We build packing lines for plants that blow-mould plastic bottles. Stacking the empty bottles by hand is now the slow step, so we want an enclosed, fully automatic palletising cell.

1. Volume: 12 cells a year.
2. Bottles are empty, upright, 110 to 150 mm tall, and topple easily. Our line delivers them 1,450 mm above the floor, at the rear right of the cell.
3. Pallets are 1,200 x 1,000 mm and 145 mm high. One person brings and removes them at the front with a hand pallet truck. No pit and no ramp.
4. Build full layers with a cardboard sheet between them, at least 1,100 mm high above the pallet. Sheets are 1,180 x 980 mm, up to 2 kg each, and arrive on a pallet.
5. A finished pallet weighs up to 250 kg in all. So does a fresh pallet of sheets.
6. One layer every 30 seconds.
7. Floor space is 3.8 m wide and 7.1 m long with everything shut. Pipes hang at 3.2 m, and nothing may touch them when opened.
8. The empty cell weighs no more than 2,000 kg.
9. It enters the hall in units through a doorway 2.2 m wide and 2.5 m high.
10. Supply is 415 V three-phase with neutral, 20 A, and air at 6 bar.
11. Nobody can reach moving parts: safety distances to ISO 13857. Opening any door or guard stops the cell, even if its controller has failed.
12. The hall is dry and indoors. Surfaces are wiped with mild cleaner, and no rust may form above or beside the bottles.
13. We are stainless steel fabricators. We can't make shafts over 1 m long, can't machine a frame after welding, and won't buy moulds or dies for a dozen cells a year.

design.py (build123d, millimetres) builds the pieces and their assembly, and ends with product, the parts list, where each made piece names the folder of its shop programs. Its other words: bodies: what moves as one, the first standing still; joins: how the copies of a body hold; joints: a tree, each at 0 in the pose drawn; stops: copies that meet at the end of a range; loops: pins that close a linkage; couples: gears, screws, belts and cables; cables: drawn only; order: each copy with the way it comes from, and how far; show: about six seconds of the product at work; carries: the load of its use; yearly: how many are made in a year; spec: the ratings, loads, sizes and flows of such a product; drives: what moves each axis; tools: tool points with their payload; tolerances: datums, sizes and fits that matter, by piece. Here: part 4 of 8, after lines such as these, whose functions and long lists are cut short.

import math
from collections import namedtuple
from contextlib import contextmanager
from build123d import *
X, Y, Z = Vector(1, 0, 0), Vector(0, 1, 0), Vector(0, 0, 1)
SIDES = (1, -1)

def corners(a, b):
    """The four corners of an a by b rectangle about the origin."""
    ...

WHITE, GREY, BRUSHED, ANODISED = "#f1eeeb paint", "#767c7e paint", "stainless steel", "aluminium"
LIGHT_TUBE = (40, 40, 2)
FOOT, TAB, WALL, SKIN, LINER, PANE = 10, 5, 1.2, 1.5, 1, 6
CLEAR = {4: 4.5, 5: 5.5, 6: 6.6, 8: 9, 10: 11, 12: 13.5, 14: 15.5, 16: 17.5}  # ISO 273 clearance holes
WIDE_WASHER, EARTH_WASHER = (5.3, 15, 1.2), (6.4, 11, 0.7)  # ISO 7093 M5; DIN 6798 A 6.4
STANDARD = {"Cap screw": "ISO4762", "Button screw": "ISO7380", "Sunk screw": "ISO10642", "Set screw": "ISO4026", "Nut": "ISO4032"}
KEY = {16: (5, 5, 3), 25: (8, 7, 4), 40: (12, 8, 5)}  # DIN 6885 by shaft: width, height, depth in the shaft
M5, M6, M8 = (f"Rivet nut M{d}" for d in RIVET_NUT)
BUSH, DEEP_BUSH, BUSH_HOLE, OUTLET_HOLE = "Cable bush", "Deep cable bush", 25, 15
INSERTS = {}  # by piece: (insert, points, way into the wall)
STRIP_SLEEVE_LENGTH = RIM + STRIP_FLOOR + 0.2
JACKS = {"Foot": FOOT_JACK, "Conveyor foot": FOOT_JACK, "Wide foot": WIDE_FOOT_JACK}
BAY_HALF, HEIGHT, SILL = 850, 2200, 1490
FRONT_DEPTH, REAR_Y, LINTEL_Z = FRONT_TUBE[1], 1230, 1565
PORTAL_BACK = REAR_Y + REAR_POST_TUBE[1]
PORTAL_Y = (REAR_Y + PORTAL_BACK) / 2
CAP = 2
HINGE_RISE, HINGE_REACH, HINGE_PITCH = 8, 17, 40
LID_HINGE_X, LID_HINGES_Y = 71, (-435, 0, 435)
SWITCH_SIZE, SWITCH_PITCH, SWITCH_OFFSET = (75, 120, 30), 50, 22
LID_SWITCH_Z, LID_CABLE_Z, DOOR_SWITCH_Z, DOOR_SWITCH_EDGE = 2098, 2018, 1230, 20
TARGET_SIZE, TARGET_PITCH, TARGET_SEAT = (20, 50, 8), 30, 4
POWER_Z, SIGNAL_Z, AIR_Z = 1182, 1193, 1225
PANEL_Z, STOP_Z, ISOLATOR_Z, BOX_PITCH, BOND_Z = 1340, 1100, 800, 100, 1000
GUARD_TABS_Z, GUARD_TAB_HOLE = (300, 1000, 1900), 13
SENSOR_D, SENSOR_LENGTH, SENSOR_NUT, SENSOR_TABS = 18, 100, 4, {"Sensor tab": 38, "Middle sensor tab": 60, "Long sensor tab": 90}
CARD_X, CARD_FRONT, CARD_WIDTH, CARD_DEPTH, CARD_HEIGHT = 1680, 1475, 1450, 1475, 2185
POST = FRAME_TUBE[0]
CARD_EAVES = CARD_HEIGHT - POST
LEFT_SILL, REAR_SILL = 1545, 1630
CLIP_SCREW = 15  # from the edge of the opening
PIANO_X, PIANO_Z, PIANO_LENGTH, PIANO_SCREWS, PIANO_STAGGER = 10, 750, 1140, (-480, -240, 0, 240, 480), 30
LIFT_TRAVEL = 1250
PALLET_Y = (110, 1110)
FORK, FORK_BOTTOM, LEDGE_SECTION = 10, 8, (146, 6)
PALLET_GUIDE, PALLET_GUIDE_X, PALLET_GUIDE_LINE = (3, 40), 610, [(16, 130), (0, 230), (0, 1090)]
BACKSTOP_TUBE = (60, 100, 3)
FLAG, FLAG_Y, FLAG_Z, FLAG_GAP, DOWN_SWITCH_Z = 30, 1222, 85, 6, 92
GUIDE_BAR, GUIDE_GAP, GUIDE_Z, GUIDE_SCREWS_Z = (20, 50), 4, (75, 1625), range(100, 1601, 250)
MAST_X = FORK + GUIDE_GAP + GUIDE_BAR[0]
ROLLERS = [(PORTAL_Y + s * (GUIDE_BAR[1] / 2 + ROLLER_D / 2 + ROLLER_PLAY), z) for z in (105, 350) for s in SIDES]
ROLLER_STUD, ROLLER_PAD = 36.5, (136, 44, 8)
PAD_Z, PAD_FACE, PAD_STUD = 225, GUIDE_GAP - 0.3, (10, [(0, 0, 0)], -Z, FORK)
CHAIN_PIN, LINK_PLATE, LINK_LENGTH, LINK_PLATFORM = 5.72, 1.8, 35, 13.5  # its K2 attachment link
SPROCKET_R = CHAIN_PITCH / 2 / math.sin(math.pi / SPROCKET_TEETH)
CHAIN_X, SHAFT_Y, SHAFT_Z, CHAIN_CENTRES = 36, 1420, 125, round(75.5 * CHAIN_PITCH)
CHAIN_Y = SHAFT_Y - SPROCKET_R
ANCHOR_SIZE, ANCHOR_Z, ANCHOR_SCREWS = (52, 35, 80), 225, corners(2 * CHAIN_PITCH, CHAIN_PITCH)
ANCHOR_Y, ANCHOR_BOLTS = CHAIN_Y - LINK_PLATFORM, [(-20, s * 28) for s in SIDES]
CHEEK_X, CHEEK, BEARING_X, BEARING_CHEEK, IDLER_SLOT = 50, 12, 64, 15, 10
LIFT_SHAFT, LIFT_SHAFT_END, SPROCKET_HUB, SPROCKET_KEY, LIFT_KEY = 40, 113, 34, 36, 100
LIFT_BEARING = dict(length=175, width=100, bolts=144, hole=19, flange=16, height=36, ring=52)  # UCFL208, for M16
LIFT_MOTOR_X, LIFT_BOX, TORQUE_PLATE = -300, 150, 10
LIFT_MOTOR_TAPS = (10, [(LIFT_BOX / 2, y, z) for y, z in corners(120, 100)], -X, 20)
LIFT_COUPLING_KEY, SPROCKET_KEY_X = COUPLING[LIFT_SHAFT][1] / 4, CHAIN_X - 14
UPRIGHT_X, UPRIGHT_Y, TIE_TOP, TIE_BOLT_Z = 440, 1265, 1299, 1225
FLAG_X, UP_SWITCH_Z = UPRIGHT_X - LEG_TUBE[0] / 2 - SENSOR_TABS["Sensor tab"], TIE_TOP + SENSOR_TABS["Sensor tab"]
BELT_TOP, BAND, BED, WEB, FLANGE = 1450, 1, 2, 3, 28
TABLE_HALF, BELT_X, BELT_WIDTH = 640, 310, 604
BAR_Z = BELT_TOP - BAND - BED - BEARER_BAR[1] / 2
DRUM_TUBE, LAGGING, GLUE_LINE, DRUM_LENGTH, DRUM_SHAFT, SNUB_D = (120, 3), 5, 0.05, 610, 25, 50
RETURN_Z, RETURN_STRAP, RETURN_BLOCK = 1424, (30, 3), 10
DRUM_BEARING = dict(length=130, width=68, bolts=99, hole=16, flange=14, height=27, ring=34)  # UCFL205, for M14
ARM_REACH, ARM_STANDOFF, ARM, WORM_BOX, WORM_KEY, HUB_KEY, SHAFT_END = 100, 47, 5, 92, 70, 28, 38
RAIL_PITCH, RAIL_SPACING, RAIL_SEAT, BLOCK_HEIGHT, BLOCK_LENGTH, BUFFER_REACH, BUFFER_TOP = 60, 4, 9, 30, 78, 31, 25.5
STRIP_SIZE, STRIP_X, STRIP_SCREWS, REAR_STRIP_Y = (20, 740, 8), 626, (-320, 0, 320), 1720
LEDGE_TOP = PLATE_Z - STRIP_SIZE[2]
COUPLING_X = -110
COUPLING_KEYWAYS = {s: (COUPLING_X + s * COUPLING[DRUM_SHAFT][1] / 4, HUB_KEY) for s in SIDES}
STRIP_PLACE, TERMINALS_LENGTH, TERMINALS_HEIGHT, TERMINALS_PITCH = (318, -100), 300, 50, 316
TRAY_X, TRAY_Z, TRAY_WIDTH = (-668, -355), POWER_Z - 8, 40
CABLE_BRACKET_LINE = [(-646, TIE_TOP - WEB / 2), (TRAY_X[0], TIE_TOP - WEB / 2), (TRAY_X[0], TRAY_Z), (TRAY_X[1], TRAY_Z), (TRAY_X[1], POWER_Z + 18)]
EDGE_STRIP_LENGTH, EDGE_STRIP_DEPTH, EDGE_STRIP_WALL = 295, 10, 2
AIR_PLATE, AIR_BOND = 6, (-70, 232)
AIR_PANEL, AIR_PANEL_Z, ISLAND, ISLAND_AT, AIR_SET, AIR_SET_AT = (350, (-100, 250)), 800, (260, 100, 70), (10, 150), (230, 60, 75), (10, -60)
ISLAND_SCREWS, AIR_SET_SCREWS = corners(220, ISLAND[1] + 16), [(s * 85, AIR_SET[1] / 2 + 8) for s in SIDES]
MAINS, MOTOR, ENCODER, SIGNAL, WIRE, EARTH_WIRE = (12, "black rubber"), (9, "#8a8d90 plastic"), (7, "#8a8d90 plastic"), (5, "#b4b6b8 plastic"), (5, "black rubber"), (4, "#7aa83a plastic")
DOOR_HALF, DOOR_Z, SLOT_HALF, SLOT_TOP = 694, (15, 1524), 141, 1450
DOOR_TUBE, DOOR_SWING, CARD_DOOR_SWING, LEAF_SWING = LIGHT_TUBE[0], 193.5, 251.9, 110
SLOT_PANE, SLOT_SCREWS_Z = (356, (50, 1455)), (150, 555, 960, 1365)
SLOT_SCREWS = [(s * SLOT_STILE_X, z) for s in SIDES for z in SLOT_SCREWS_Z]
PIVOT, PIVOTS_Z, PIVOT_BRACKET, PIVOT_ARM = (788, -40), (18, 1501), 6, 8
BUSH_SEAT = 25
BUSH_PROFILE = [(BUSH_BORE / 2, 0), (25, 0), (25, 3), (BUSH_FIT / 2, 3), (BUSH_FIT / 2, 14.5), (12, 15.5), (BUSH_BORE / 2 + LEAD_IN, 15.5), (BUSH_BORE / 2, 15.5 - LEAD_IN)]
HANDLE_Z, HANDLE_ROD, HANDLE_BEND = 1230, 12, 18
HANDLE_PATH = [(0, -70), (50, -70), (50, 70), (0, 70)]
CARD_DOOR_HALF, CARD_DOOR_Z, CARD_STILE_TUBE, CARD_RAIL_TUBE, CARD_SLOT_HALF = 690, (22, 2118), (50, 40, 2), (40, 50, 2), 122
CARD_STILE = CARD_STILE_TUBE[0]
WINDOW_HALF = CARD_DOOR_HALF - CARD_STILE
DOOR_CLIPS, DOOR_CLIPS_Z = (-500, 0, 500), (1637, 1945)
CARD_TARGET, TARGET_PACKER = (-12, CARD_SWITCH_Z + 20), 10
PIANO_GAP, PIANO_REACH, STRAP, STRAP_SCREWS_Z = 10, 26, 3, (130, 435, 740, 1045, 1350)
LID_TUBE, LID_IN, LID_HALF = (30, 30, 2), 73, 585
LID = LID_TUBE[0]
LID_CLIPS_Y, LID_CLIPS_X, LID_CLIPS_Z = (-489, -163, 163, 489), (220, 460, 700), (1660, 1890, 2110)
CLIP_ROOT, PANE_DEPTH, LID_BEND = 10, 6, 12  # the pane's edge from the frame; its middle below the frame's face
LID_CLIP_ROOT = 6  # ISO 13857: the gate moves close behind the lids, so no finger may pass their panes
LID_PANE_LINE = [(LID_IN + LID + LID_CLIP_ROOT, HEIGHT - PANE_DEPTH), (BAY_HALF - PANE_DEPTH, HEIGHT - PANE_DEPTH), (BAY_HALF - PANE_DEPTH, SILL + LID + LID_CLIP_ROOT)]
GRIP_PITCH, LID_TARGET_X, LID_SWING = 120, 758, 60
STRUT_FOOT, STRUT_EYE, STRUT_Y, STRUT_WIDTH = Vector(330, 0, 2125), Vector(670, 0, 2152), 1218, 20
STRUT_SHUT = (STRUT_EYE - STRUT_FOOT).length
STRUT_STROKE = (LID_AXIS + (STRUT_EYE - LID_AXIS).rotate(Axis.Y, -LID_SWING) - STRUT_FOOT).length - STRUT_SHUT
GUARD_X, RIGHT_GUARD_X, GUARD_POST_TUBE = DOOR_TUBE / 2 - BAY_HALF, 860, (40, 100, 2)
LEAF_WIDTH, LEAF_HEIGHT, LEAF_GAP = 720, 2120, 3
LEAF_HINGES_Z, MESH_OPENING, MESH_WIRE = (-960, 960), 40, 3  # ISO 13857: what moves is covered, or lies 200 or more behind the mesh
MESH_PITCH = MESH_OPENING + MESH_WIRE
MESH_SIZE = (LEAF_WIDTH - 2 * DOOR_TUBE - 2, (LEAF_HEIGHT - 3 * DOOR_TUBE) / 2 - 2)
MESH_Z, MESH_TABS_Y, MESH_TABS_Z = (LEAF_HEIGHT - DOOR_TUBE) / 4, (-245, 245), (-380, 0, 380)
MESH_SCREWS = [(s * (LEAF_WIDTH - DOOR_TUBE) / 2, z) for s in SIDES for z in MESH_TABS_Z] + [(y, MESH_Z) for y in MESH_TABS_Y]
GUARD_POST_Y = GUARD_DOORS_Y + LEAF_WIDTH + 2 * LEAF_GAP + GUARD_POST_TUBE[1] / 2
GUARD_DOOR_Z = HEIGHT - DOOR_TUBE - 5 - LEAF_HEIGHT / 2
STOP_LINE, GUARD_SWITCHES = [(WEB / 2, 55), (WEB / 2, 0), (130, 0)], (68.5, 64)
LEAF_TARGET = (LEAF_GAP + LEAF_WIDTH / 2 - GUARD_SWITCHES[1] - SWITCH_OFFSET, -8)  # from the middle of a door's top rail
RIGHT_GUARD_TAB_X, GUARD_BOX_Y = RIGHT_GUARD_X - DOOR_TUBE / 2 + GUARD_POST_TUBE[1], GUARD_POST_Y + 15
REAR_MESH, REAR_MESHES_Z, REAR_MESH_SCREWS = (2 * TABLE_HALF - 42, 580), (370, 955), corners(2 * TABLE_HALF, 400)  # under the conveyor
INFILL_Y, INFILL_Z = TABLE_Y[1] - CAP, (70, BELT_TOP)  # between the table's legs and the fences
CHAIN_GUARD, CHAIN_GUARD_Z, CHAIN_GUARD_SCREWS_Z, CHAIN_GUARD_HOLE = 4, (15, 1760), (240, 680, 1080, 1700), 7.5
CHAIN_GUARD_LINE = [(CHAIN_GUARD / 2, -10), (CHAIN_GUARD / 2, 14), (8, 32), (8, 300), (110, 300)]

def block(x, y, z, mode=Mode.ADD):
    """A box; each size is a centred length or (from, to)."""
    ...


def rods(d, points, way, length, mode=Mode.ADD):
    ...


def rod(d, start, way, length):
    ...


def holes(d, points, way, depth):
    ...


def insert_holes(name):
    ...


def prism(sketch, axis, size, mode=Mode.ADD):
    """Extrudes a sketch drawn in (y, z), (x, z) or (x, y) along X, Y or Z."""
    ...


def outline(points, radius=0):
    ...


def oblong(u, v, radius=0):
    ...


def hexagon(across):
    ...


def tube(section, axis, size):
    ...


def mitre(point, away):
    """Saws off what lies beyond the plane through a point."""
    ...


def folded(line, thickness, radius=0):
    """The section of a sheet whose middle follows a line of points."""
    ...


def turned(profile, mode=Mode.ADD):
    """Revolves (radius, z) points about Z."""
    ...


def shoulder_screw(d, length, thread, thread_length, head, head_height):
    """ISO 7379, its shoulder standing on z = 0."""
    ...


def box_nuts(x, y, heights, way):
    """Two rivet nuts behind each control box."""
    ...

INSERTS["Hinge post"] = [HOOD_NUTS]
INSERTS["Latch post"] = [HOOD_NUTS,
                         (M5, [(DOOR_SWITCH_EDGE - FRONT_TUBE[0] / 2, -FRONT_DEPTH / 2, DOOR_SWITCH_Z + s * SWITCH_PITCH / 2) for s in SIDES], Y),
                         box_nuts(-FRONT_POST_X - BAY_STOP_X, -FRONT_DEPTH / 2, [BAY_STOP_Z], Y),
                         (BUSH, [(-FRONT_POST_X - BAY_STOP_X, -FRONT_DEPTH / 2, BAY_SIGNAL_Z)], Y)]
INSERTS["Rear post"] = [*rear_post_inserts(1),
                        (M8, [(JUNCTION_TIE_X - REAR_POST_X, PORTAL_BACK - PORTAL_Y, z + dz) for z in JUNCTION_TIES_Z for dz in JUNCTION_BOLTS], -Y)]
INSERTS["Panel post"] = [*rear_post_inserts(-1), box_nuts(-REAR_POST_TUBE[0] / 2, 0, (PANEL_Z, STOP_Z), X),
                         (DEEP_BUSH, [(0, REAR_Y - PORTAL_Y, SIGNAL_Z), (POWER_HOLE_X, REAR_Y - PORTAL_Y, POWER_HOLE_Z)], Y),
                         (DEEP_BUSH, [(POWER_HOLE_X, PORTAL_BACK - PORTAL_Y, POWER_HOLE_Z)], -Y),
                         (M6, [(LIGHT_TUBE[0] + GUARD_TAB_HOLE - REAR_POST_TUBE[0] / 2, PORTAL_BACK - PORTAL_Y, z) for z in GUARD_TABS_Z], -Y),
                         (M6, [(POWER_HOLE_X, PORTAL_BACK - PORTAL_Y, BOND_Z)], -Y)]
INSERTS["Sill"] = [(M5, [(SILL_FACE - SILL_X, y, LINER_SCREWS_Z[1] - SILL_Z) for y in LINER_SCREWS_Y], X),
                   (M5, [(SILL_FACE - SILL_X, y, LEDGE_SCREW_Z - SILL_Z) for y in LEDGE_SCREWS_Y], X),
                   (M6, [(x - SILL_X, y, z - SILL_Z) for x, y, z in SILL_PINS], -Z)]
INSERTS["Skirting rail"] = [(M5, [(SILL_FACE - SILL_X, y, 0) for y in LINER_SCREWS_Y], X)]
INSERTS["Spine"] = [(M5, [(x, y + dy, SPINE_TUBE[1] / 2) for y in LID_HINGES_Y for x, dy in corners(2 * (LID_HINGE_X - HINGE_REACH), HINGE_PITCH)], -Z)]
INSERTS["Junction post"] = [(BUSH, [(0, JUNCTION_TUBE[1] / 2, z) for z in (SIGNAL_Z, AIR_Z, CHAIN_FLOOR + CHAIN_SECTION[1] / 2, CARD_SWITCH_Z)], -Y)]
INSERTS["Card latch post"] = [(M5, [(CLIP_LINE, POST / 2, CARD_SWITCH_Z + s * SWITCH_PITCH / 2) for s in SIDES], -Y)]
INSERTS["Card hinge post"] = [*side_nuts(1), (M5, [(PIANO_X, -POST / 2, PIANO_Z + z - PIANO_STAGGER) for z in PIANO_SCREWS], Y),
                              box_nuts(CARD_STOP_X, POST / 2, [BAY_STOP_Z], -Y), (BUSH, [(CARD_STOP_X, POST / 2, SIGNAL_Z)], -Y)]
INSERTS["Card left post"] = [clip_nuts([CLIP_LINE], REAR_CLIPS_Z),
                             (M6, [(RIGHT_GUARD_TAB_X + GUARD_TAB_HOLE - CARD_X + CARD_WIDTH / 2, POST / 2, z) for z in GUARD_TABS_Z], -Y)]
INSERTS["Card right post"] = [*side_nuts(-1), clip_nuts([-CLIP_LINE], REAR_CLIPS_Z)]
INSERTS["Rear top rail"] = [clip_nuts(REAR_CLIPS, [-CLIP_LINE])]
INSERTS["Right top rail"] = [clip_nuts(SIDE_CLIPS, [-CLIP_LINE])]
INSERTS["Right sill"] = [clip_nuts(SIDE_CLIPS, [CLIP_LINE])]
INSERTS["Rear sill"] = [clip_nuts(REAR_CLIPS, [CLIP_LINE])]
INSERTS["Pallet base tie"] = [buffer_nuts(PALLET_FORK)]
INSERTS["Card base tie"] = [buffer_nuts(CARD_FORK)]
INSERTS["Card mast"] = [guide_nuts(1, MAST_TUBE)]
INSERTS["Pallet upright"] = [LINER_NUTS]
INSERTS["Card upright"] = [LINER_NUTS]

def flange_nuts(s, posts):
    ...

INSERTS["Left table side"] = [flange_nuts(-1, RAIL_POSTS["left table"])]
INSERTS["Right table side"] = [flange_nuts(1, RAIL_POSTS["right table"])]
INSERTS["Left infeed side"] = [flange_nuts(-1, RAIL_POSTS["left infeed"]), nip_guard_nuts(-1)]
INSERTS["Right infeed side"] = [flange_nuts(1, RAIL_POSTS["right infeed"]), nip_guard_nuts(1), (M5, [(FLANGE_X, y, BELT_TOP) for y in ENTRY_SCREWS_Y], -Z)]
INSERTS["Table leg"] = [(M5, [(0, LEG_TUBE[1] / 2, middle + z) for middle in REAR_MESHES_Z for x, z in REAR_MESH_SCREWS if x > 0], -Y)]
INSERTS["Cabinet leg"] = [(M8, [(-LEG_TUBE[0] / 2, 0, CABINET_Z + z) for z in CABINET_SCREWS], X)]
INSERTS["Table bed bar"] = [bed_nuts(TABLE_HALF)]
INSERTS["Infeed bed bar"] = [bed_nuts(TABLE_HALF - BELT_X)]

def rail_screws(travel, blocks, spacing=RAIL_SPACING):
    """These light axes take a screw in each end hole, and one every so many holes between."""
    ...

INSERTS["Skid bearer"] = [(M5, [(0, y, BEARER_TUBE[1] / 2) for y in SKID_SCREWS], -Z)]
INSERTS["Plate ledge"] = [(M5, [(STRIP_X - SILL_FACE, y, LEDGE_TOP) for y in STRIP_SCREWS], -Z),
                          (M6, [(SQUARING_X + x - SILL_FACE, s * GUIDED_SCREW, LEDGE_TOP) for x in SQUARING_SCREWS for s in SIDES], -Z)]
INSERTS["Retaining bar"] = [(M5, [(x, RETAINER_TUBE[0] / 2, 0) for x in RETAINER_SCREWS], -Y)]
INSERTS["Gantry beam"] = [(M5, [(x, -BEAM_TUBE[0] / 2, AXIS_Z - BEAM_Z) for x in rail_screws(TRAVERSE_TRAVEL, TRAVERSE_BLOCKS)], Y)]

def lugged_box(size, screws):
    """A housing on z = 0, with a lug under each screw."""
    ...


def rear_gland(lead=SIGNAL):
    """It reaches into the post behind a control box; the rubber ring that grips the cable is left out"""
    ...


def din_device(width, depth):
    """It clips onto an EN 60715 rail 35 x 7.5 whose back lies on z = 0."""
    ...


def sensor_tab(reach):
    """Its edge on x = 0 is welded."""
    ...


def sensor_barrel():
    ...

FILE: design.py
def make_contactor():
    with BuildPart() as piece:
        din_device(44, 100)
    return piece.part


def make_power_supply():
    with BuildPart() as piece:
        din_device(60, 125)
    return piece.part


def make_safety_relay():
    with BuildPart() as piece:
        din_device(45, 120)
    return piece.part


def make_controller():
    with BuildPart() as piece:
        din_device(200, 80)
    return piece.part


def make_brake_relays():
    with BuildPart() as piece:
        din_device(54, 80)
    return piece.part


def make_terminal_strip():
    with BuildPart() as piece:
        lugged_box((44, TERMINALS_LENGTH, TERMINALS_HEIGHT), [(0, s * TERMINALS_PITCH / 2) for s in SIDES])
    return piece.part


def make_cable_bracket():
    with BuildPart() as piece:
        prism(folded(CABLE_BRACKET_LINE, WEB), Y, TRAY_WIDTH)
    return piece.part


def make_edge_strip():
    """It clips over a bracket's edge at y = 0, and the cables lie on it."""
    with BuildPart() as piece:
        prism(oblong((-EDGE_STRIP_DEPTH, EDGE_STRIP_WALL), WEB + 2 * EDGE_STRIP_WALL, 1.5), X, EDGE_STRIP_LENGTH)
        block(EDGE_STRIP_LENGTH, (-EDGE_STRIP_DEPTH, 0), WEB, Mode.SUBTRACT)
    return piece.part


def make_air_panel():
    with BuildPart() as piece:
        prism(oblong(*AIR_PANEL, 3), Z, (-AIR_PLATE, 0))
        holes(6, [AIR_BOND], -Z, AIR_PLATE)
        for (u, v), screws in ((ISLAND_AT, ISLAND_SCREWS), (AIR_SET_AT, AIR_SET_SCREWS)):
            holes(5, [(u + x, v + y) for x, y in screws], -Z, AIR_PLATE)
    return piece.part


def make_valve_island():
    with BuildPart() as piece:
        lugged_box(ISLAND, ISLAND_SCREWS)
        with Locations((0, 0, ISLAND[2])), GridLocations(32, 1, 7, 1):
            Box(1, ISLAND[1], 60, mode=Mode.SUBTRACT)
    return piece.part


def make_air_set():
    with BuildPart() as piece:
        lugged_box(AIR_SET, AIR_SET_SCREWS)
        rod(48, (20, 0, 40), -Y, 150)  # bowl
        rod(42, (20, 0, 40), Y, 85)  # regulator's knob
        rod(40, (20, 0, 40), Z, 55)  # gauge
    return piece.part


def make_touch_panel():
    with BuildPart() as piece:
        prism(oblong((-20, 180), 150, 8), Z, (0, 50))
        block((15, 170), (-30, 62), (49, 50), Mode.SUBTRACT)
        rods(22, [(x, -52, 50) for x in (50, 92, 134)], Z, 4)
        holes(CLEAR[5], [(0, s * BOX_PITCH / 2) for s in SIDES], Z, 4)
        holes(12, [(0, s * BOX_PITCH / 2, 4) for s in SIDES], Z, 46)
        rear_gland()
    return piece.part


def make_stop_box():
    with BuildPart() as piece:
        lugged_box((68, 80, 52), [(0, s * BOX_PITCH / 2) for s in SIDES])
        holes(22, [(0, 0, 52)], -Z, 20)
        rear_gland()
    return piece.part


def make_stop_button():
    with BuildPart() as piece:
        turned([(0, 32), (11, 32), (11, 66), (20, 68), (20, 76), (14, 80), (0, 80)])
    return piece.part


def make_isolator():
    with BuildPart() as piece:
        lugged_box((68, 84, 65), [(0, s * BOX_PITCH / 2) for s in SIDES])
        rod(50, (0, 0, 65), Z, 5)
        block(12, 48, (70, 85))
        rear_gland(MAINS)
        rod(22, (-20, 0, 32), -Y, 62)  # the supply's gland
    return piece.part


def make_sensor_tab():
    with BuildPart() as piece:
        sensor_tab(SENSOR_TABS["Sensor tab"])
    return piece.part


def make_middle_sensor_tab():
    with BuildPart() as piece:
        sensor_tab(SENSOR_TABS["Middle sensor tab"])
    return piece.part


def make_long_sensor_tab():
    with BuildPart() as piece:
        sensor_tab(SENSOR_TABS["Long sensor tab"])
    return piece.part


def make_proximity_switch():
    with BuildPart() as piece:
        sensor_barrel()
    return piece.part


def make_photocell():
    with BuildPart() as piece:
        sensor_barrel()
    return piece.part


def make_sensor_nut():
    with BuildPart() as piece:
        prism(hexagon(24), Z, (0, SENSOR_NUT))
        holes(SENSOR_D, [(0, 0, 0)], Z, SENSOR_NUT)
    return piece.part


# ---------------------------------------------------------------- doors, lids, glazing and guards

def pane_clip(width, root):
    """It is screwed to the frame's face, z = 0, and reaches toward +X into the opening."""
    top, bottom = PANE / 2 - PANE_DEPTH, -PANE / 2 - PANE_DEPTH
    prism(outline([(-24, 0), (0, 0), (0, -13), (26, -13), (26, bottom), (root - 2, bottom), (root - 2, top), (26, top), (26, 1), (22, 5), (-24, 5)]), Y, width)
    holes(CLEAR[5], [(-CLIP_SCREW, 0, 0)], Z, 5)


def door_nuts(across, up):
    """Rivet nuts in the back of a door's stile or rail."""
    return M5, [(x, DOOR_TUBE / 2, z) for x in across for z in up], -Y


def lid_bar():
    """The top bar of a lid's end; its origin is at the mitre."""
    corner = BAY_HALF - LID / 2
    tube(LID_TUBE, X, (LID_IN + LID - corner, LID / 2))
    mitre((0, 0, 0), X - Z)


def hinge_leaf(s):
    prism(oblong((s * 8.5, s * 30), 70, 4), Z, (-HINGE_RISE, -2))
    holes(CLEAR[5], [(s * HINGE_REACH, k * HINGE_PITCH / 2, 0) for k in SIDES], -Z, HINGE_RISE)


def leaf_stile():
    tube(LIGHT_TUBE, Z, LEAF_HEIGHT - 2 * DOOR_TUBE)


def hinge_nuts(y, middle=0):
    return M5, [(-DOOR_TUBE / 2, y, middle + z + s * HINGE_PITCH / 2) for z in LEAF_HINGES_Z for s in SIDES], X


def target_nuts(s):
    return M5, [(DOOR_TUBE / 2, k * TARGET_PITCH / 2 - s * LEAF_TARGET[0], LEAF_TARGET[1]) for k in SIDES], -X


def mesh_panel(size, screws):
    width, height = size
    columns, rows = (round((side - 36) / MESH_PITCH) for side in size)
    with BuildSketch() as sketch:  # square wires in one plane
        Rectangle(width, height)
        with Locations(*screws):
            Rectangle(24, 30)
            Circle(CLEAR[5] / 2, mode=Mode.SUBTRACT)
        with Locations(*((math.copysign(width / 2, x), y) if abs(x) > width / 2 else (x, height / 2 + 3) for x, y in screws)):
            Rectangle(24, 30)
        with GridLocations(MESH_PITCH, MESH_PITCH, columns, rows):
            Rectangle(MESH_OPENING, MESH_OPENING, mode=Mode.SUBTRACT)
    prism(sketch.sketch, Z, (0, MESH_WIRE))


LID_BAR_NUTS = M5, [(x - BAY_HALF + LID / 2, 0, LID / 2) for x in LID_CLIPS_X], -Z
MESH_NUTS = M5, [(-DOOR_TUBE / 2, 0, s * MESH_Z + z) for s in SIDES for z in MESH_TABS_Z], X
MESH_RAIL_NUTS = M5, [(-DOOR_TUBE / 2, y, 0) for y in MESH_TABS_Y], X


def make_door_hinge_stile():
    with BuildPart() as piece:
        tube(LIGHT_TUBE, Z, DOOR_Z)
    return piece.part


INSERTS["Door latch stile"] = [door_nuts([0], [DOOR_SWITCH_Z + s * TARGET_PITCH / 2 for s in SIDES])]


def make_door_latch_stile():
    with BuildPart() as piece:
        tube(LIGHT_TUBE, Z, DOOR_Z)
        insert_holes("Door latch stile")
    return piece.part


def make_door_rail():
    with BuildPart() as piece:
        tube(LIGHT_TUBE, X, 2 * (DOOR_HALF - DOOR_TUBE))
    return piece.part


INSERTS["Door slot stile"] = [door_nuts([0], SLOT_SCREWS_Z)]


def make_door_slot_stile():
    with BuildPart() as piece:
        tube(LIGHT_TUBE, Z, (DOOR_Z[0] + DOOR_TUBE, DOOR_Z[1] - DOOR_TUBE))
        insert_holes("Door slot stile")
    return piece.part


def make_door_skin():
    with BuildPart() as piece:
        prism(oblong(2 * DOOR_HALF, DOOR_Z, 2), Y, (0, SKIN))
        prism(oblong(2 * SLOT_HALF, (DOOR_Z[0] + DOOR_TUBE, SLOT_TOP), 2), Y, (0, SKIN), Mode.SUBTRACT)
    return piece.part


def make_slot_pane():
    """It keeps arms out of the slot"""
    with BuildPart() as piece:
        block(SLOT_PANE[0], (0, PANE), SLOT_PANE[1])
        holes(7, [(x, 0, z) for x, z in SLOT_SCREWS], Y, PANE)
    return piece.part


def make_pivot_arm():
    with BuildPart() as piece:
        edge = DOOR_HALF - PIVOT[0]
        prism(outline([(-303, 40), (-303, 32), (-190, -15), (0, -30), (0, 30), (edge + 10, 30), (edge, 40)]), Z, (0, PIVOT_ARM))
        rod(60, (0, 0, 0), Z, PIVOT_ARM)
        holes(BUSH_SEAT, [(0, 0, 0)], Z, PIVOT_ARM)
    return piece.part


def make_pivot_bracket():
    with BuildPart() as piece:
        prism(outline([(-45, 40), (-25, -25), (25, -25), (45, 40)], 2), Z, (0, PIVOT_BRACKET))
        holes(12, [(0, 0, 0)], Z, PIVOT_BRACKET)
    return piece.part


def make_pivot_bush():
    with BuildPart() as piece:
        turned(BUSH_PROFILE)
    return piece.part


def make_pivot_screw():
    with BuildPart() as piece:
        shoulder_screw(16, 16, 12, 18, 24, 11)
    return piece.part


def make_upper_pivot_screw():
    with BuildPart() as piece:
        shoulder_screw(16, 25, 12, 18, 24, 11)
    return piece.part


def make_handle_plate():
    """It laps over the post, and stops the door."""
    with BuildPart() as piece:
        prism(oblong((-70, 45), 220, 8), Y, (-STRAP, 0))
    return piece.part


def make_door_handle():
    with BuildPart() as piece:
        with BuildLine() as path:
            FilletPolyline(*HANDLE_PATH, radius=HANDLE_BEND)
        with BuildSketch(Plane(HANDLE_PATH[0], z_dir=X)):
            Circle(HANDLE_ROD / 2)
        sweep(path=path.line)
    return piece.part


INSERTS["Card latch stile"] = [door_nuts([CARD_STILE / 2 - CLIP_SCREW], DOOR_CLIPS_Z),
                               door_nuts([CARD_TARGET[0]], [CARD_TARGET[1] + s * TARGET_PITCH / 2 for s in SIDES])]


def make_card_latch_stile():
    with BuildPart() as piece:
        tube(CARD_STILE_TUBE, Z, CARD_DOOR_Z)
        insert_holes("Card latch stile")
    return piece.part


def make_target_packer():
    with BuildPart() as piece:
        block(*TARGET_SIZE[:2], (-TARGET_PACKER, 0))
        holes(CLEAR[5], [(0, s * TARGET_PITCH / 2) for s in SIDES], -Z, TARGET_PACKER)
    return piece.part


INSERTS["Card hinge stile"] = [door_nuts([CLIP_SCREW - CARD_STILE / 2], DOOR_CLIPS_Z), (M5, [(0, -DOOR_TUBE / 2, z) for z in STRAP_SCREWS_Z], Y)]


def make_card_hinge_stile():
    with BuildPart() as piece:
        tube(CARD_STILE_TUBE, Z, CARD_DOOR_Z)
        insert_holes("Card hinge stile")
    return piece.part


INSERTS["Card window rail"] = [door_nuts(DOOR_CLIPS, [CARD_STILE / 2 - CLIP_SCREW])]


def make_card_window_rail():
    with BuildPart() as piece:
        tube(CARD_RAIL_TUBE, X, 2 * WINDOW_HALF)
        insert_holes("Card window rail")
    return piece.part


def make_card_door_rail():
    with BuildPart() as piece:
        tube(CARD_RAIL_TUBE, X, 2 * WINDOW_HALF)
    return piece.part


INSERTS["Card slot stile"] = [door_nuts([0], SLOT_SCREWS_Z)]


def make_card_slot_stile():
    with BuildPart() as piece:
        tube(LIGHT_TUBE, Z, (CARD_DOOR_Z[0] + CARD_STILE, SILL - CARD_STILE))
        insert_holes("Card slot stile")
    return piece.part


def make_card_door_skin():
    with BuildPart() as piece:
        prism(oblong(2 * CARD_DOOR_HALF, (CARD_DOOR_Z[0], SILL), 2), Y, (0, SKIN))
        prism(oblong(2 * CARD_SLOT_HALF, (CARD_DOOR_Z[0] + CARD_STILE, SILL - CARD_STILE), 2), Y, (0, SKIN), Mode.SUBTRACT)
        holes(18, [(WINDOW_HALF + CARD_STILE / 2, 0, z) for z in STRAP_SCREWS_Z], Y, SKIN)
    return piece.part


def make_hinge_strap():
    """It carries the card door on the continuous hinge; its origin is on the stile's line of screws."""
    with BuildPart() as piece:
        leaf = CARD_WIDTH / 2 + PIANO_X - WINDOW_HALF - CARD_STILE / 2
        prism(outline([(-25, 100), (25, 100), (leaf + 20, PIANO_Z - PIANO_LENGTH / 2), (leaf + 20, PIANO_Z + PIANO_LENGTH / 2), (25, 1385), (-25, 1385)], 4), Y, (-STRAP, 0))
        holes(CLEAR[5], [(0, 0, z) for z in STRAP_SCREWS_Z] + [(leaf, 0, PIANO_Z + z + PIANO_STAGGER) for z in PIANO_SCREWS], -Y, STRAP)
    return piece.part


def make_strap_packer():
    with BuildPart() as piece:
        block(40, (-PIANO_GAP, 0), (105, 1380))
        holes(CLEAR[6], [(0, 0, z) for z in STRAP_SCREWS_Z], -Y, PIANO_GAP)
    return piece.part


def make_continuous_hinge_leaf():
    with BuildPart() as piece:
        block((-40, -5.5), (3, 5), PIANO_LENGTH)
        rod(5, (0, 0, -PIANO_LENGTH / 2), Z, PIANO_LENGTH)
        for z in range(-PIANO_LENGTH // 2, PIANO_LENGTH // 2, 120):
            rod(PIANO_GAP, (0, 0, z), Z, 60)
            block((-6, 0), (3, 5), (z, z + 60))
        holes(CLEAR[5], [(-PIANO_REACH, 0, z - PIANO_STAGGER) for z in PIANO_SCREWS], Y, 5)
    return piece.part


def make_continuous_hinge_flap():
    with BuildPart() as piece:
        block((-40, -5.5), (-5, -3), PIANO_LENGTH)
        for z in range(60 - PIANO_LENGTH // 2, PIANO_LENGTH // 2, 120):
            rod(PIANO_GAP, (0, 0, z + 0.1), Z, 59.8)
            block((-6, 0), (-5, -3), (z + 0.1, z + 59.9))
        holes(5.1, [(0, 0, -PIANO_LENGTH / 2)], Z, PIANO_LENGTH)
        holes(CLEAR[5], [(-PIANO_REACH, 0, z + PIANO_STAGGER) for z in PIANO_SCREWS], -Y, 5)
        holes(12, [(-PIANO_REACH, 0, z - PIANO_STAGGER) for z in PIANO_SCREWS], -Y, 5)
    return piece.part


def make_door_window():
    with BuildPart() as piece:
        block(2 * (WINDOW_HALF - CLIP_ROOT), CARD_DOOR_Z[1] - CARD_STILE - SILL - 2 * CLIP_ROOT, PANE)
    return piece.part


def make_side_window():
    with BuildPart() as piece:
        block(CARD_DEPTH - POST - 2 * CLIP_ROOT, CARD_EAVES - SILL - 2 * CLIP_ROOT, PANE)
    return piece.part


def make_rear_window():
    with BuildPart() as piece:
        block(CARD_WIDTH - POST - 2 * CLIP_ROOT, CARD_EAVES - REAR_SILL - 2 * CLIP_ROOT, PANE)
    return piece.part


def make_window_clip():
    with BuildPart() as piece:
        pane_clip(60, CLIP_ROOT)
    return piece.part


def make_lid_clip():
    with BuildPart() as piece:
        pane_clip(28, LID_CLIP_ROOT)
    return piece.part


INSERTS["Lid hinge rail"] = [(M5, [(0, y, LID / 2) for y in (*LID_CLIPS_Y, *(y + s * HINGE_PITCH / 2 for y in LID_HINGES_Y for s in SIDES))], -Z)]


def make_lid_hinge_rail():
    with BuildPart() as piece:
        tube(LID_TUBE, Y, 2 * LID_HALF)
        insert_holes("Lid hinge rail")
    return piece.part


INSERTS["Lid front bar"] = [LID_BAR_NUTS]


def make_lid_front_bar():
    with BuildPart() as piece:
        lid_bar()
        insert_holes("Lid front bar")
    return piece.part


INSERTS["Lid rear bar"] = [LID_BAR_NUTS, (M5, [(LID_TARGET_X - BAY_HALF + (LID + s * TARGET_PITCH) / 2, 0, -LID / 2) for s in SIDES], Z)]


def make_lid_rear_bar():
    with BuildPart() as piece:
        lid_bar()
        insert_holes("Lid rear bar")
    return piece.part


INSERTS["Lid upright"] = [(M5, [(LID / 2, 0, z - HEIGHT + LID / 2) for z in LID_CLIPS_Z], -X)]


def make_lid_upright():
    with BuildPart() as piece:
        corner = HEIGHT - LID / 2
        tube(LID_TUBE, Z, (SILL - corner, LID / 2))
        mitre((0, 0, 0), Z - X)
        insert_holes("Lid upright")
    return piece.part


INSERTS["Lid sill rail"] = [(M5, [(LID / 2, y, 0) for y in (*LID_CLIPS_Y, -GRIP_PITCH / 2, GRIP_PITCH / 2)], -X)]


def make_lid_sill_rail():
    with BuildPart() as piece:
        tube(LID_TUBE, Y, 2 * (LID_HALF - LID))
        insert_holes("Lid sill rail")
    return piece.part


def make_lid_pane():
    with BuildPart() as piece:
        prism(folded(LID_PANE_LINE, PANE, LID_BEND), Y, 2 * (LID_HALF - LID - LID_CLIP_ROOT))
    return piece.part


def make_bridge_handle():
    with BuildPart() as piece:
        prism(outline([(-75, 0), (-45, 0), (-45, 26), (45, 26), (45, 0), (75, 0), (75, 44), (-75, 44)], 3), Y, 26)
        holes(CLEAR[5], [(s * GRIP_PITCH / 2, 0) for s in SIDES], Z, 44)
        holes(10, [(s * GRIP_PITCH / 2, 0, 25) for s in SIDES], Z, 20)
    return piece.part


def make_hinge_leaf():
    with BuildPart() as piece:
        hinge_leaf(-1)
        rod(6, (0, -35, 0), Y, 70)
        for y in (-35, 15):
            rod(2 * HINGE_RISE - 1, (0, y, 0), Y, 20)
            block((-13, 0), (y, y + 20), (-7, -2))
    return piece.part


def make_hinge_flap():
    with BuildPart() as piece:
        hinge_leaf(1)
        rod(2 * HINGE_RISE - 1, (0, -14.9, 0), Y, 29.8)
        block((0, 13), 29.8, (-7, -2))
        holes(6.1, [(0, -15, 0)], Y, 30)
    return piece.part


def make_strut_pad():
    with BuildPart() as piece:
        rod(50, (0, 0, 0), -Z, REAR_Y - STRUT_Y)
        holes(6, [(0, 0, 0)], -Z, REAR_Y - STRUT_Y)
    return piece.part


def make_strut_lug():
    with BuildPart() as piece:
        prism(oblong(36, (-14, HEIGHT - LID - STRUT_EYE.Z), 1), Z, (-6, 0))
        holes(6, [(0, 0, 0)], -Z, 6)
    return piece.part


def make_strut_screw():
    with BuildPart() as piece:
        shoulder_screw(8, STRUT_WIDTH, 6, 9, 13, 5.5)
    return piece.part


def make_gas_strut():
    with BuildPart() as piece:
        rod(16, (0, 0, 0.2), Z, STRUT_WIDTH - 0.4)
        rod(8, (0, 0, STRUT_WIDTH / 2), -X, 20)
        rod(18, (-20, 0, STRUT_WIDTH / 2), -X, STRUT_STROKE + 35)
        holes(15, [(-25, 0, STRUT_WIDTH / 2)], -X, STRUT_STROKE + 15)
        holes(8.06, [(-30, 0, STRUT_WIDTH / 2)], -X, STRUT_SHUT)
        holes(8.04, [(0, 0, 0)], Z, STRUT_WIDTH)
    return piece.part

def make_gas_strut_rod():
    with BuildPart() as piece:
        rod(16, (-STRUT_SHUT, 0, 0.2), Z, STRUT_WIDTH - 0.4)
        rod(8, (-STRUT_SHUT, 0, STRUT_WIDTH / 2), X, STRUT_SHUT - 35)
        rod(14.9, (-30, 0, STRUT_WIDTH / 2), -X, 10)
        holes(8.04, [(-STRUT_SHUT, 0, 0)], Z, STRUT_WIDTH)
    return piece.part


INSERTS["Guard hinge post"] = [hinge_nuts((DOOR_TUBE + LEAF_GAP) / 2 - HINGE_REACH, GUARD_DOOR_Z),
                               (M5, [(DOOR_TUBE / 2, 0, z) for z in CHAIN_GUARD_SCREWS_Z], -X)]


def make_guard_hinge_post():
    with BuildPart() as piece:
        tube(LIGHT_TUBE, Z, (FOOT, HEIGHT - DOOR_TUBE))
        insert_holes("Guard hinge post")
    return piece.part


INSERTS["Guard middle post"] = [hinge_nuts(HINGE_REACH - (GUARD_POST_TUBE[1] + LEAF_GAP) / 2, GUARD_DOOR_Z),
                                box_nuts(-DOOR_TUBE / 2, GUARD_BOX_Y - GUARD_POST_Y, (STOP_Z, ISOLATOR_Z), X),
                                (BUSH, [(DOOR_TUBE / 2, GUARD_BOX_Y - GUARD_POST_Y, z) for z in (STOP_Z, ISOLATOR_Z)], -X),
                                (M6, [(DOOR_TUBE / 2, GUARD_BOX_Y - GUARD_POST_Y, BOND_Z)], -X)]


def make_guard_middle_post():
    with BuildPart() as piece:
        tube(GUARD_POST_TUBE, Z, (FOOT, HEIGHT - CAP))
        holes(OUTLET_HOLE, [(-DOOR_TUBE / 2, GUARD_BOX_Y - GUARD_POST_Y, z) for z in (STOP_Z, ISOLATOR_Z)], X, 5)
        insert_holes("Guard middle post")
    return piece.part


def make_guard_post():
    with BuildPart() as piece:
        tube(GUARD_POST_TUBE, Z, (FOOT, HEIGHT - CAP))
    return piece.part


INSERTS["Guard end post"] = [box_nuts(0, DOOR_TUBE / 2, [STOP_Z], -Y), (BUSH, [(-DOOR_TUBE / 2, 0, SIGNAL_Z)], X)]


def make_guard_end_post():
    with BuildPart() as piece:
        tube(LIGHT_TUBE, Z, (FOOT, HEIGHT - CAP))
        holes(OUTLET_HOLE, [(0, DOOR_TUBE / 2, STOP_Z)], -Y, 5)
        insert_holes("Guard end post")
    return piece.part


def make_guard_post_cap():
    with BuildPart() as piece:
        prism(oblong(*GUARD_POST_TUBE[:2], 3), Z, (-CAP, 0))
    return piece.part


def make_end_post_cap():
    with BuildPart() as piece:
        prism(oblong(*LIGHT_TUBE[:2], 3), Z, (-CAP, 0))
    return piece.part


def make_guard_top_rail():
    with BuildPart() as piece:
        tube(LIGHT_TUBE, Y, (0, GUARD_POST_Y - GUARD_POST_TUBE[1] / 2 - PORTAL_BACK))
    return piece.part


def make_guard_tab():
    with BuildPart() as piece:
        prism(oblong((0, GUARD_TAB_HOLE + 11), 40, 1), Y, (0, TAB))
        holes(CLEAR[6], [(GUARD_TAB_HOLE, 0, 0)], Y, TAB)
    return piece.part


def make_fence_infill():
    with BuildPart() as piece:
        block(CAP, (GUARD_POST_Y + LEAF_WIDTH + 1.5 * GUARD_POST_TUBE[1], INFILL_Y - 4), INFILL_Z)
    return piece.part


def make_chain_guard():
    """It stands between the mesh door and the pallet lift's left chain, sprockets and shaft end."""
    with BuildPart() as piece:
        prism(folded(CHAIN_GUARD_LINE, CHAIN_GUARD), Z, CHAIN_GUARD_Z)
        holes(CHAIN_GUARD_HOLE, [(0, 0, z) for z in CHAIN_GUARD_SCREWS_Z], X, CHAIN_GUARD)
    return piece.part


INSERTS["Guard door stop"] = [(M5, [(GUARD_SWITCHES[0] + x, y, -WEB / 2) for x, y in corners(SWITCH_PITCH, 2 * GUARD_SWITCHES[1])], Z)]


def make_guard_door_stop():
    with BuildPart() as piece:
        prism(folded(STOP_LINE, WEB), Y, 200)
        insert_holes("Guard door stop")
    return piece.part


def make_swing_stop():
    """The open mesh door lies on its slanted edge; the origin is on the hinge's axis."""
    with BuildPart() as piece:
        edge = [Vector(-HINGE_RISE, -reach).rotate(Axis.Z, LEAF_SWING) for reach in (20, 70)]
        prism(outline([(-HINGE_RISE, 5), *edge, (60, 38), (-HINGE_RISE, 38)], 1), Z, TAB)
    return piece.part


INSERTS["Guard stile"] = [MESH_NUTS]


def make_guard_stile():
    with BuildPart() as piece:
        leaf_stile()
        insert_holes("Guard stile")
    return piece.part


INSERTS["Guard hinge stile"] = [MESH_NUTS, hinge_nuts((DOOR_TUBE + LEAF_GAP) / 2 - HINGE_REACH)]


def make_guard_hinge_stile():
    with BuildPart() as piece:
        leaf_stile()
        insert_holes("Guard hinge stile")
    return piece.part


INSERTS["Guard latch stile"] = [MESH_NUTS, (M5, [(-DOOR_TUBE / 2, 0, s * GRIP_PITCH / 2) for s in SIDES], X)]


def make_guard_latch_stile():
    with BuildPart() as piece:
        leaf_stile()
        insert_holes("Guard latch stile")
    return piece.part


INSERTS["Rear mesh door rail"] = [MESH_RAIL_NUTS, target_nuts(1)]


def make_rear_mesh_door_rail():
    with BuildPart() as piece:
        tube(LIGHT_TUBE, Y, LEAF_WIDTH)
        insert_holes("Rear mesh door rail")
    return piece.part


INSERTS["Front mesh door rail"] = [MESH_RAIL_NUTS, target_nuts(-1)]


def make_front_mesh_door_rail():
    with BuildPart() as piece:
        tube(LIGHT_TUBE, Y, LEAF_WIDTH)
        insert_holes("Front mesh door rail")
    return piece.part


INSERTS["Guard rail"] = [MESH_RAIL_NUTS]


def make_guard_rail():
    with BuildPart() as piece:
        tube(LIGHT_TUBE, Y, LEAF_WIDTH)
        insert_holes("Guard rail")
    return piece.part


def make_guard_middle_rail():
    with BuildPart() as piece:
        tube(LIGHT_TUBE, Y, LEAF_WIDTH - 2 * DOOR_TUBE)
    return piece.part


def make_mesh_panel():
    with BuildPart() as piece:
        mesh_panel(MESH_SIZE, MESH_SCREWS)
    return piece.part


def make_rear_mesh_panel():
    with BuildPart() as piece:
        mesh_panel(REAR_MESH, REAR_MESH_SCREWS)
    return piece.part


# ---------------------------------------------------------------- the layout, in the order of assembly

places, fasteners, bodies, joins = {}, {}, {"frame": []}, []
joints, stops, couples, loops, drives, cables = [], [], [], [], [], []
order, without_inserts = [], []
benches, carriers = [order], ["frame"]


def at(point, z=Z, x=None):
    """The place whose Z (and X) point the ways given."""
    return Plane(point, x_dir=x or (Y if abs(z.X) > 0.9 else X), z_dir=z).location


def spot(place, point):
    return (place * Pos(point)).position


def heading(place, way):
    return spot(place, way) - place.position


def listed(vector):
    return [round(v, 3) for v in Vector(vector)]


def copy_of(piece, place, body=None, **held):
    """Notes one copy with its body and its joins (weld=..., press=...), and gives its name."""
    places.setdefault(piece, []).append(place if isinstance(place, Location) else Pos(place))
    name = f"{piece}-{len(places[piece])}"
    bodies.setdefault(body or carriers[-1], []).append(name)
    if piece in INSERTS or piece in JACKS:
        without_inserts.append((piece, name, places[piece][-1], body or carriers[-1]))
    for how, others in held.items():
        joins.extend([name, other, how] for other in ([others] if isinstance(others, str) else others))
    return name


def step(names, way):
    """One step of the order; way is a move from the place outward, a list of moves, or a word for what is made in place."""
    if isinstance(way, str):
        benches[-1].append({"put": names, "in_place": way})
    elif isinstance(way, list) and len(way) > 1:
        benches[-1].append({"put": names, "path": [listed(move) for move in way]})
    else:
        way = way[0] if isinstance(way, list) else way
        benches[-1].append({"put": names, "from": listed(way.normalized()), "travel": round(way.length) if way.length > 2 else 100})
    return names


def put(piece, place, way, body=None, **held):
    return step([copy_of(piece, place, body, **held)], way)[0]


def unit(fixed, moving, place, way, body, **held):
    """The two parts of a bought unit, put in one step."""
    return step([copy_of(fixed, place), copy_of(moving, place, body, **held)], way)


def fasten(name, points, out, place=Location(), body=None, way=None):
    """Screws or nuts at points of a place; out is the way that their heads look, and that they come from unless a way is given."""
    kind, size = name.rsplit(" ", 1)
    lock = " with nylon locking patch" if kind.endswith("screw") else ""
    fasteners[name] = {"bought": f"{STANDARD[kind]} {size}{lock}", "finish": BRUSHED}
    length = int(size.partition("x")[2] or 20)
    return step([copy_of(name, place * at(p, out), body) for p in points], way or heading(place, out) * (length + 3))


def flange_nuts(d, points, out, place, way=None):
    step([copy_of(f"Flange nut M{d}", place * at(p, out)) for p in points], way or heading(place, out) * 23)


def sleeved_screws(points, place, screw="Button screw M5x12"):
    """Screws down a strip or facing that lies on z = 0 of a place; each screw clamps its sleeve, and not the plastic."""
    heads, out = [Z * STRIP_SLEEVE_LENGTH + p for p in points], heading(place, Z)
    step([copy_of("Strip sleeve", place * at(p, -Z)) for p in heads], out * 45)
    fasten(screw, heads, Z, place, way=out * 55)


def earth_washer(place):
    """Lays a serrated washer, which bites through the paint and locks an earth screw, and gives the place on top of it; its teeth aren't drawn"""
    put("Earth washer", place, heading(place, Z) * 15)
    return place * Pos(0, 0, EARTH_WASHER[2])


def set_inserts():
    """Sets the jack screws, rivet nuts and cable bushes of the weldment just finished, one wall at a time."""
    while without_inserts:
        piece, host, place, body = without_inserts.pop(0)
        if piece in JACKS:
            fasten("Set screw M12x16", [Z * 16 + JACKS[piece]], Z, place)
        for insert, points, way in INSERTS.get(piece, ()):
            held = {"snap" if insert in (BUSH, DEEP_BUSH) else "crimp": host}
            step([copy_of(insert, place * at(p, -way), body, **held) for p in points], heading(place, -way) * 15)


@contextmanager
def moving(body):
    carriers.append(body)
    yield
    carriers.pop()


@contextmanager
def group(name, way):
    """What is put inside is built aside, and then comes in as one."""
    benches.append([])
    yield
    steps = benches.pop()
    benches[-1].append({"group": name, "steps": steps})
    step([f"@{name}"], way)


def joint(name, kind, point, axis, on="frame", **more):
    """A joint, named like the body that it moves."""
    joints.append({"name": name, "type": kind, "on": on, "moves": name, "at": listed(point), "axis": list(axis), **more})


def stop(name, value, *pair):
    stops.append({"joint": name, "at": value, "between": list(pair)})


def drive(name, by, rated, peak, speed, brake=False):
    drives.append({"joint": name, "by": by, "rated": rated, "peak": peak, "speed": speed, "brake": brake})


def ram(name, cylinder, point, axis, stroke, newtons, speed, **more):
    """The slide of an air cylinder, which ends where its piston meets the caps."""
    joint(name, "slide", point, axis, range=[0, stroke], **more)
    stop(name, 0, *cylinder)
    stop(name, stroke, *cylinder)
    drive(name, cylinder, newtons, newtons, speed)


def placed(name, shape):
    return [place * shape for place in places[name]]


def made(folder, material, finish):
    return {"folder": folder, "material": material, "finish": finish}


def bought(name, finish, material, grams, *taps, male=(), fine=0, **more):
    """A bought piece; taps and male are threads as (d, points, way, depth), and fine is their pitch where it isn't the usual one."""
    pitch = {4: 0.7, 5: 0.8, 6: 1, 8: 1.25, 10: 1.5, 12: 1.75, 14: 2, 16: 2, 18: 1}
    threads = [{"male": outside, "d": d, "pitch": fine or pitch[d], "from": listed(p), "to": listed(Vector(p) + way * depth)}
               for outside, sets in ((False, taps), (True, male)) for d, points, way, depth in sets for p in points]
    return {"bought": name, "finish": finish, "material": material, "grams": grams, **({"threads": threads} if threads else {}), **more}


def guard_switch(place, onward=()):
    out = heading(place, Z)
    name = put("Guard switch", place, [out * 25, *onward])
    fasten("Cap screw M5x45", [(0, s * SWITCH_PITCH / 2, SWITCH_SIZE[2]) for s in SIDES], Z, place, way=[out * 48, *onward])
    return name


def control_box(place, names=("Stop box", "Stop button"), onward=()):
    way = [heading(place, Z) * 100, *onward]
    step([copy_of(name, place) for name in names], way)
    fasten("Button screw M5x12", [(0, s * BOX_PITCH / 2, 4) for s in SIDES], Z, place, way=way)


def through_doorway(s):
    """The way to the back of the right (1) or left (-1) post of a loading door that isn't hung yet."""
    return [-Z * 100, -X * s * 200, -Y * 400]


def switch_target(place, screw="Button screw M5x12"):
    put("Switch target", place, heading(place, Z) * 20)
    fasten(screw, [(0, s * TARGET_PITCH / 2, TARGET_SEAT) for s in SIDES], Z, place)


def lift_mast(bay, origin, fork, masts, upper_cheek):
    """Welds a lift's tie, cheeks and uprights between two masts."""
    tie = put(f"{bay} base tie", origin + (0, PORTAL_Y, BASE_Z), -Y * 200, weld=masts.values())
    put("Torque plate", origin + (LIFT_MOTOR_X + LIFT_BOX / 2, SHAFT_Y, SHAFT_Z), Z, weld=tie)
    for s in SIDES:
        put("Bearing cheek", origin + (s * (fork + BEARING_X - BEARING_CHEEK / 2), SHAFT_Y, SHAFT_Z), [-X * s * 60, Z * 200], weld=masts[s])
        put(upper_cheek, origin + (s * (fork + CHEEK_X + CHEEK / 2), SHAFT_Y, SHAFT_Z + CHAIN_CENTRES), -X * s, weld=masts[s])
    return [put(f"{bay} upright", origin + (s * UPRIGHT_X, UPRIGHT_Y, 0), -Y, weld=tie) for s in SIDES]


def lift(bay, origin, fork, height, carriage_way, shaft_way):
    """Fits a lift whose carriage stands at a height; gives its gear motor's two parts."""
    name, axle = f"{bay.lower()} lift", origin + (0, SHAFT_Y, SHAFT_Z)
    deck, shaft_body, rollers, anchors = origin + Z * height, f"{bay.lower()} lift shaft", [], {}
    joint(name, "slide", deck + (0, PORTAL_Y, PAD_Z), Z, range=[-height, LIFT_TRAVEL - height])
    for s in SIDES:
        place = at(origin + (s * (fork + MAST_X - GUIDE_BAR[0] / 2), PORTAL_Y, 0), Z, X * s)
        put("Guide bar", place, -X * s)
        fasten("Sunk screw M8x35", [(0.3 - GUIDE_BAR[0] / 2, 0, z) for z in GUIDE_SCREWS_Z], -X, place)
    with group(f"{name} drive", shaft_way):
        seat = LIFT_SHAFT / 2 - KEY[LIFT_SHAFT][2]
        put(f"{bay} lift shaft", axle, Z, shaft_body)
        put("Sprocket key", axle + (-LIFT_COUPLING_KEY, 0, seat), Z, shaft_body)
        put("Lift coupling", at(axle, X, Z), X, shaft_body)
        with group(f"{name} extension", X):
            put(f"{bay} lift extension", axle, Z, shaft_body)
            put("Sprocket key", axle + (LIFT_COUPLING_KEY, 0, seat), Z, shaft_body)
        fasten("Set screw M8x16", [(-LIFT_SHAFT / 2 - 16, 0, s * LIFT_COUPLING_KEY) for s in SIDES], -X, at(axle, X, Z), shaft_body)
        put("Lift key", axle + (LIFT_MOTOR_X, 0, seat), Z, shaft_body)
        motor = step([copy_of(f"{bay} lift motor", axle + X * LIFT_MOTOR_X), copy_of(f"{bay} lift output", at(axle + X * LIFT_MOTOR_X, X, Z), shaft_body)], -X * 700)
        sprockets = {}
        for s in SIDES:
            place = at(axle + X * s * (fork + CHAIN_X), X * s, Z)
            put("Sprocket key", axle + (s * (fork + SPROCKET_KEY_X), 0, seat), Z, shaft_body)
            sprockets[s] = put("Drive sprocket", place, X * s * 150, shaft_body)
            fasten("Set screw M8x16", [(0, LIFT_SHAFT / 2 + 16, -22)], Y, place, shaft_body)
    fasten("Cap screw M10x25", [(x + TORQUE_PLATE, y, z) for x, y, z in LIFT_MOTOR_TAPS[1]], X, Pos(axle + X * LIFT_MOTOR_X))
    step([copy_of("Lift buffer", origin + (s * (fork + FORK / 2), PORTAL_Y, FOOT + POST)) for s in SIDES], Z)
    with moving(name), group(f"{name} carriage", carriage_way):
        backstop = put(f"{bay} backstop", deck + (0, PALLET_Y[1] + BACKSTOP_TUBE[0] / 2, FORK_BOTTOM + BACKSTOP_TUBE[1] / 2), Z)
        forks = {s: put("Fork", deck + X * s * (fork + FORK / 2), X * s, weld=backstop) for s in SIDES}
        for s in SIDES:
            ledge = put("Fork ledge", deck + (s * (fork - LEDGE_SECTION[0] / 2), 0, FORK_BOTTOM), -Z, weld=[forks[s], backstop])
            middle = deck + (s * (PALLET_GUIDE_X + PALLET_GUIDE[0] / 2), 0, FORK_BOTTOM + LEDGE_SECTION[1] + PALLET_GUIDE[1] / 2)
            put("Pallet guide", at(middle, Z * s, X * s), Z, weld=ledge)
            step([copy_of("Roller pad", deck + (s * (fork - ROLLER_PAD[2] / 2), PORTAL_Y, z), weld=forks[s]) for _, z in ROLLERS[::2]], -X * s)
        put("Lift flag", deck + (FLAG_X, 0, FLAG_Z), Y, weld=backstop)
        for s in SIDES:
            put("Thrust pad", at(deck + (s * (fork + FORK), PORTAL_Y, PAD_Z), X * s), X * s)
            for y, z in ROLLERS:
                rollers.append(f"{name} roller {len(rollers) + 1}")
                unit("Roller stud", "Track roller", at(deck + (s * (fork + FORK), y, z), X * s), X * s, rollers[-1])
                joint(rollers[-1], "hinge", deck + (s * (fork + FORK + 11), y, z), X, on=name)
            step([copy_of("Roller nut", at(deck + (s * (fork - ROLLER_PAD[2]), y, z), -X * s)) for y, z in ROLLERS], -X * s * 25)
    joint(shaft_body, "hinge", axle, X)
    for s in SIDES:
        place = at(axle + X * s * (fork + BEARING_X), X * s, Z)
        unit("Lift bearing", "Lift bearing insert", place, [X * s * 50, Y * 400] if height else X * s * 150, shaft_body)
        fasten("Cap screw M16x30", [(0, k * LIFT_BEARING["bolts"] / 2, LIFT_BEARING["flange"]) for k in SIDES], Z, place)
        fasten("Set screw M8x8", [(LIFT_SHAFT / 2 + 8, 0, 44)], X, place, shaft_body)
        place = at(deck + (s * (fork + CHAIN_X), ANCHOR_Y, ANCHOR_Z), Z * s, X * s)
        anchors[s] = put("Chain anchor", place, [Z * (-20 if height else 20), Y * 100, -X * s * 150], name)
        fasten("Button screw M8x25", [(-CHAIN_X, y, z) for y, z in ANCHOR_BOLTS], -X, place, name)
        idler_body, place = f"{name} {'right' if s > 0 else 'left'} idler", at(axle + (s * (fork + CHAIN_X), 0, CHAIN_CENTRES), X * s, Z)
        _, idler = unit("Idler sprocket hub", "Idler sprocket", place, Z * 150, idler_body)
        fasten("Cap screw M16x60", [(0, 0, CHAIN_X - CHEEK_X)], -Z, place)
        flange_nuts(16, [(0, 0, CHEEK_X + CHEEK - CHAIN_X)], Z, place)
        link = Pos(deck + (s * (fork + CHAIN_X), CHAIN_Y, ANCHOR_Z))
        chain, _ = step([copy_of("Lift chain", axle + X * s * (fork + CHAIN_X)), copy_of("Chain attachment", link, name)], "threaded")
        fasten("Cap screw M6x20", [(x, LINK_PLATE - LINK_PLATFORM, z) for x, z in ANCHOR_SCREWS], Y, link, name, way=[Y * 45, -X * s * 150, Z * (HEIGHT - height)])
        joint(idler_body, "hinge", place.position, X)
        if s > 0:
            couples.append({"follows": shaft_body, "drive": name, "ratio": -math.degrees(1 / SPROCKET_R), "between": [sprockets[s], anchors[s]], "belt": chain})
        couples.append({"follows": idler_body, "drive": shaft_body, "between": [idler, sprockets[s]], "belt": chain})
    return motor


def guideway(rail, place, travel, blocks, position, body, screw, buffer_screw, runner="Rail block", spacing=RAIL_SPACING, buffer_way=None):
    """Fits a rail along X of a place, with two blocks at a position and a stop with its buffer at each end."""
    screws, up = rail_screws(travel, blocks, spacing), heading(place, Z)
    _, *runners = step([copy_of(rail, place), *(copy_of(runner, place * Pos(position + s * blocks / 2, 0), body) for s in SIDES)], up * 10)
    fasten(screw, [(x, 0, RAIL_SEAT) for x in screws[1:-1]], Z, place)
    nearest = min((x - position for x in screws[1:-1]), key=abs)
    benches[-1][-1]["aside"] = {name: listed(heading(place, X) * nearest) for name in runners}
    for s, x in zip(SIDES, (screws[0], screws[-1])):
        end = place * at((x, 0, 0), Z, X * s)
        with group(f"rail stop {len(places.get('Rail stop', [])) + 1}", buffer_way or up * 15):
            seat = put("Rail stop", end, up)
            put("Rail buffer", end, heading(end, X) * 20, glue=seat)
    fasten(buffer_screw, [(x, 0, BUFFER_TOP) for x in (screws[0], screws[-1])], Z, place)


def drum_bearing(place, body, wall=WEB, way=None):
    """A flange bearing on a wall; Z of the place looks away from it."""
    unit("Drum bearing", "Drum bearing insert", place, way or heading(place, Z) * 150, body)
    bolts = [s * DRUM_BEARING["bolts"] / 2 for s in SIDES]
    flange_nuts(14, [(0, y, -wall) for y in bolts], -Z, place, way=-Z * 150)
    fasten("Cap screw M14x35", [(0, y, DRUM_BEARING["flange"]) for y in bolts], Z, place)


def lock_bearing(place, body):
    fasten("Set screw M6x6", [(-DRUM_SHAFT / 2 - 6, 0, 31.5)], -X, place, body)


def shaft_key(name, x, centre, body):
    return put(name, (x, centre[0], centre[1] + DRUM_SHAFT / 2 - KEY[DRUM_SHAFT][2]), Z * 20, body)


def keyed_length(name, centre, keyways, body, way):
    """Slides a length of shaft in, with its keys."""
    with group(name.lower(), way):
        put(name, (0, *centre), Z, body)
        for x, length in keyways:
            if length == HUB_KEY:
                shaft_key("Hub key", x, centre, body)


@contextmanager
def coupled(centre, body):
    """Slides a coupling onto the length of shaft that is there, and locks it once the motor's length is in."""
    place = at((COUPLING_X, *centre), X, Z)
    yield put("Shaft coupling", place, -X, body)
    fasten("Set screw M6x6", [(-DRUM_SHAFT / 2 - 6, 0, x - COUPLING_X) for x, _ in COUPLING_KEYWAYS.values()], -X, place, body)


def leg(name, x, y, tie):
    post = put(name, (x, y, 0), Y * 60, weld=tie)
    put("Conveyor foot", (x, y, 0), Y * 130, weld=post)
    return post


def strapped_bar(bar, strap, y, webs):
    """A bed bar of the "Table" or the "Infeed", with the return strap that hangs from it beside the belts."""
    middle, edge = {"Table": 0, "Infeed": -BELT_X}, TABLE_HALF - RETURN_BLOCK
    with group(f"bed bar at {y}", Z * 150):
        top = put(f"{bar} bed bar", (middle[bar], y, BAR_Z), Z, weld=webs)
        blocks = [put("Return strap block", (x, y, RETURN_Z), -Z, weld=top) for x in (-edge, 0, edge) if x <= 0 or strap == "Table"]
        put(f"{strap} return strap", (middle[strap], y, RETURN_Z), -Z, weld=blocks)


def wear_strip(x, y):
    place = Pos(x, y, LEDGE_TOP)
    put("Wear strip", place, -X * math.copysign(50, x))
    sleeved_screws([(0, dy) for dy in STRIP_SCREWS], place)
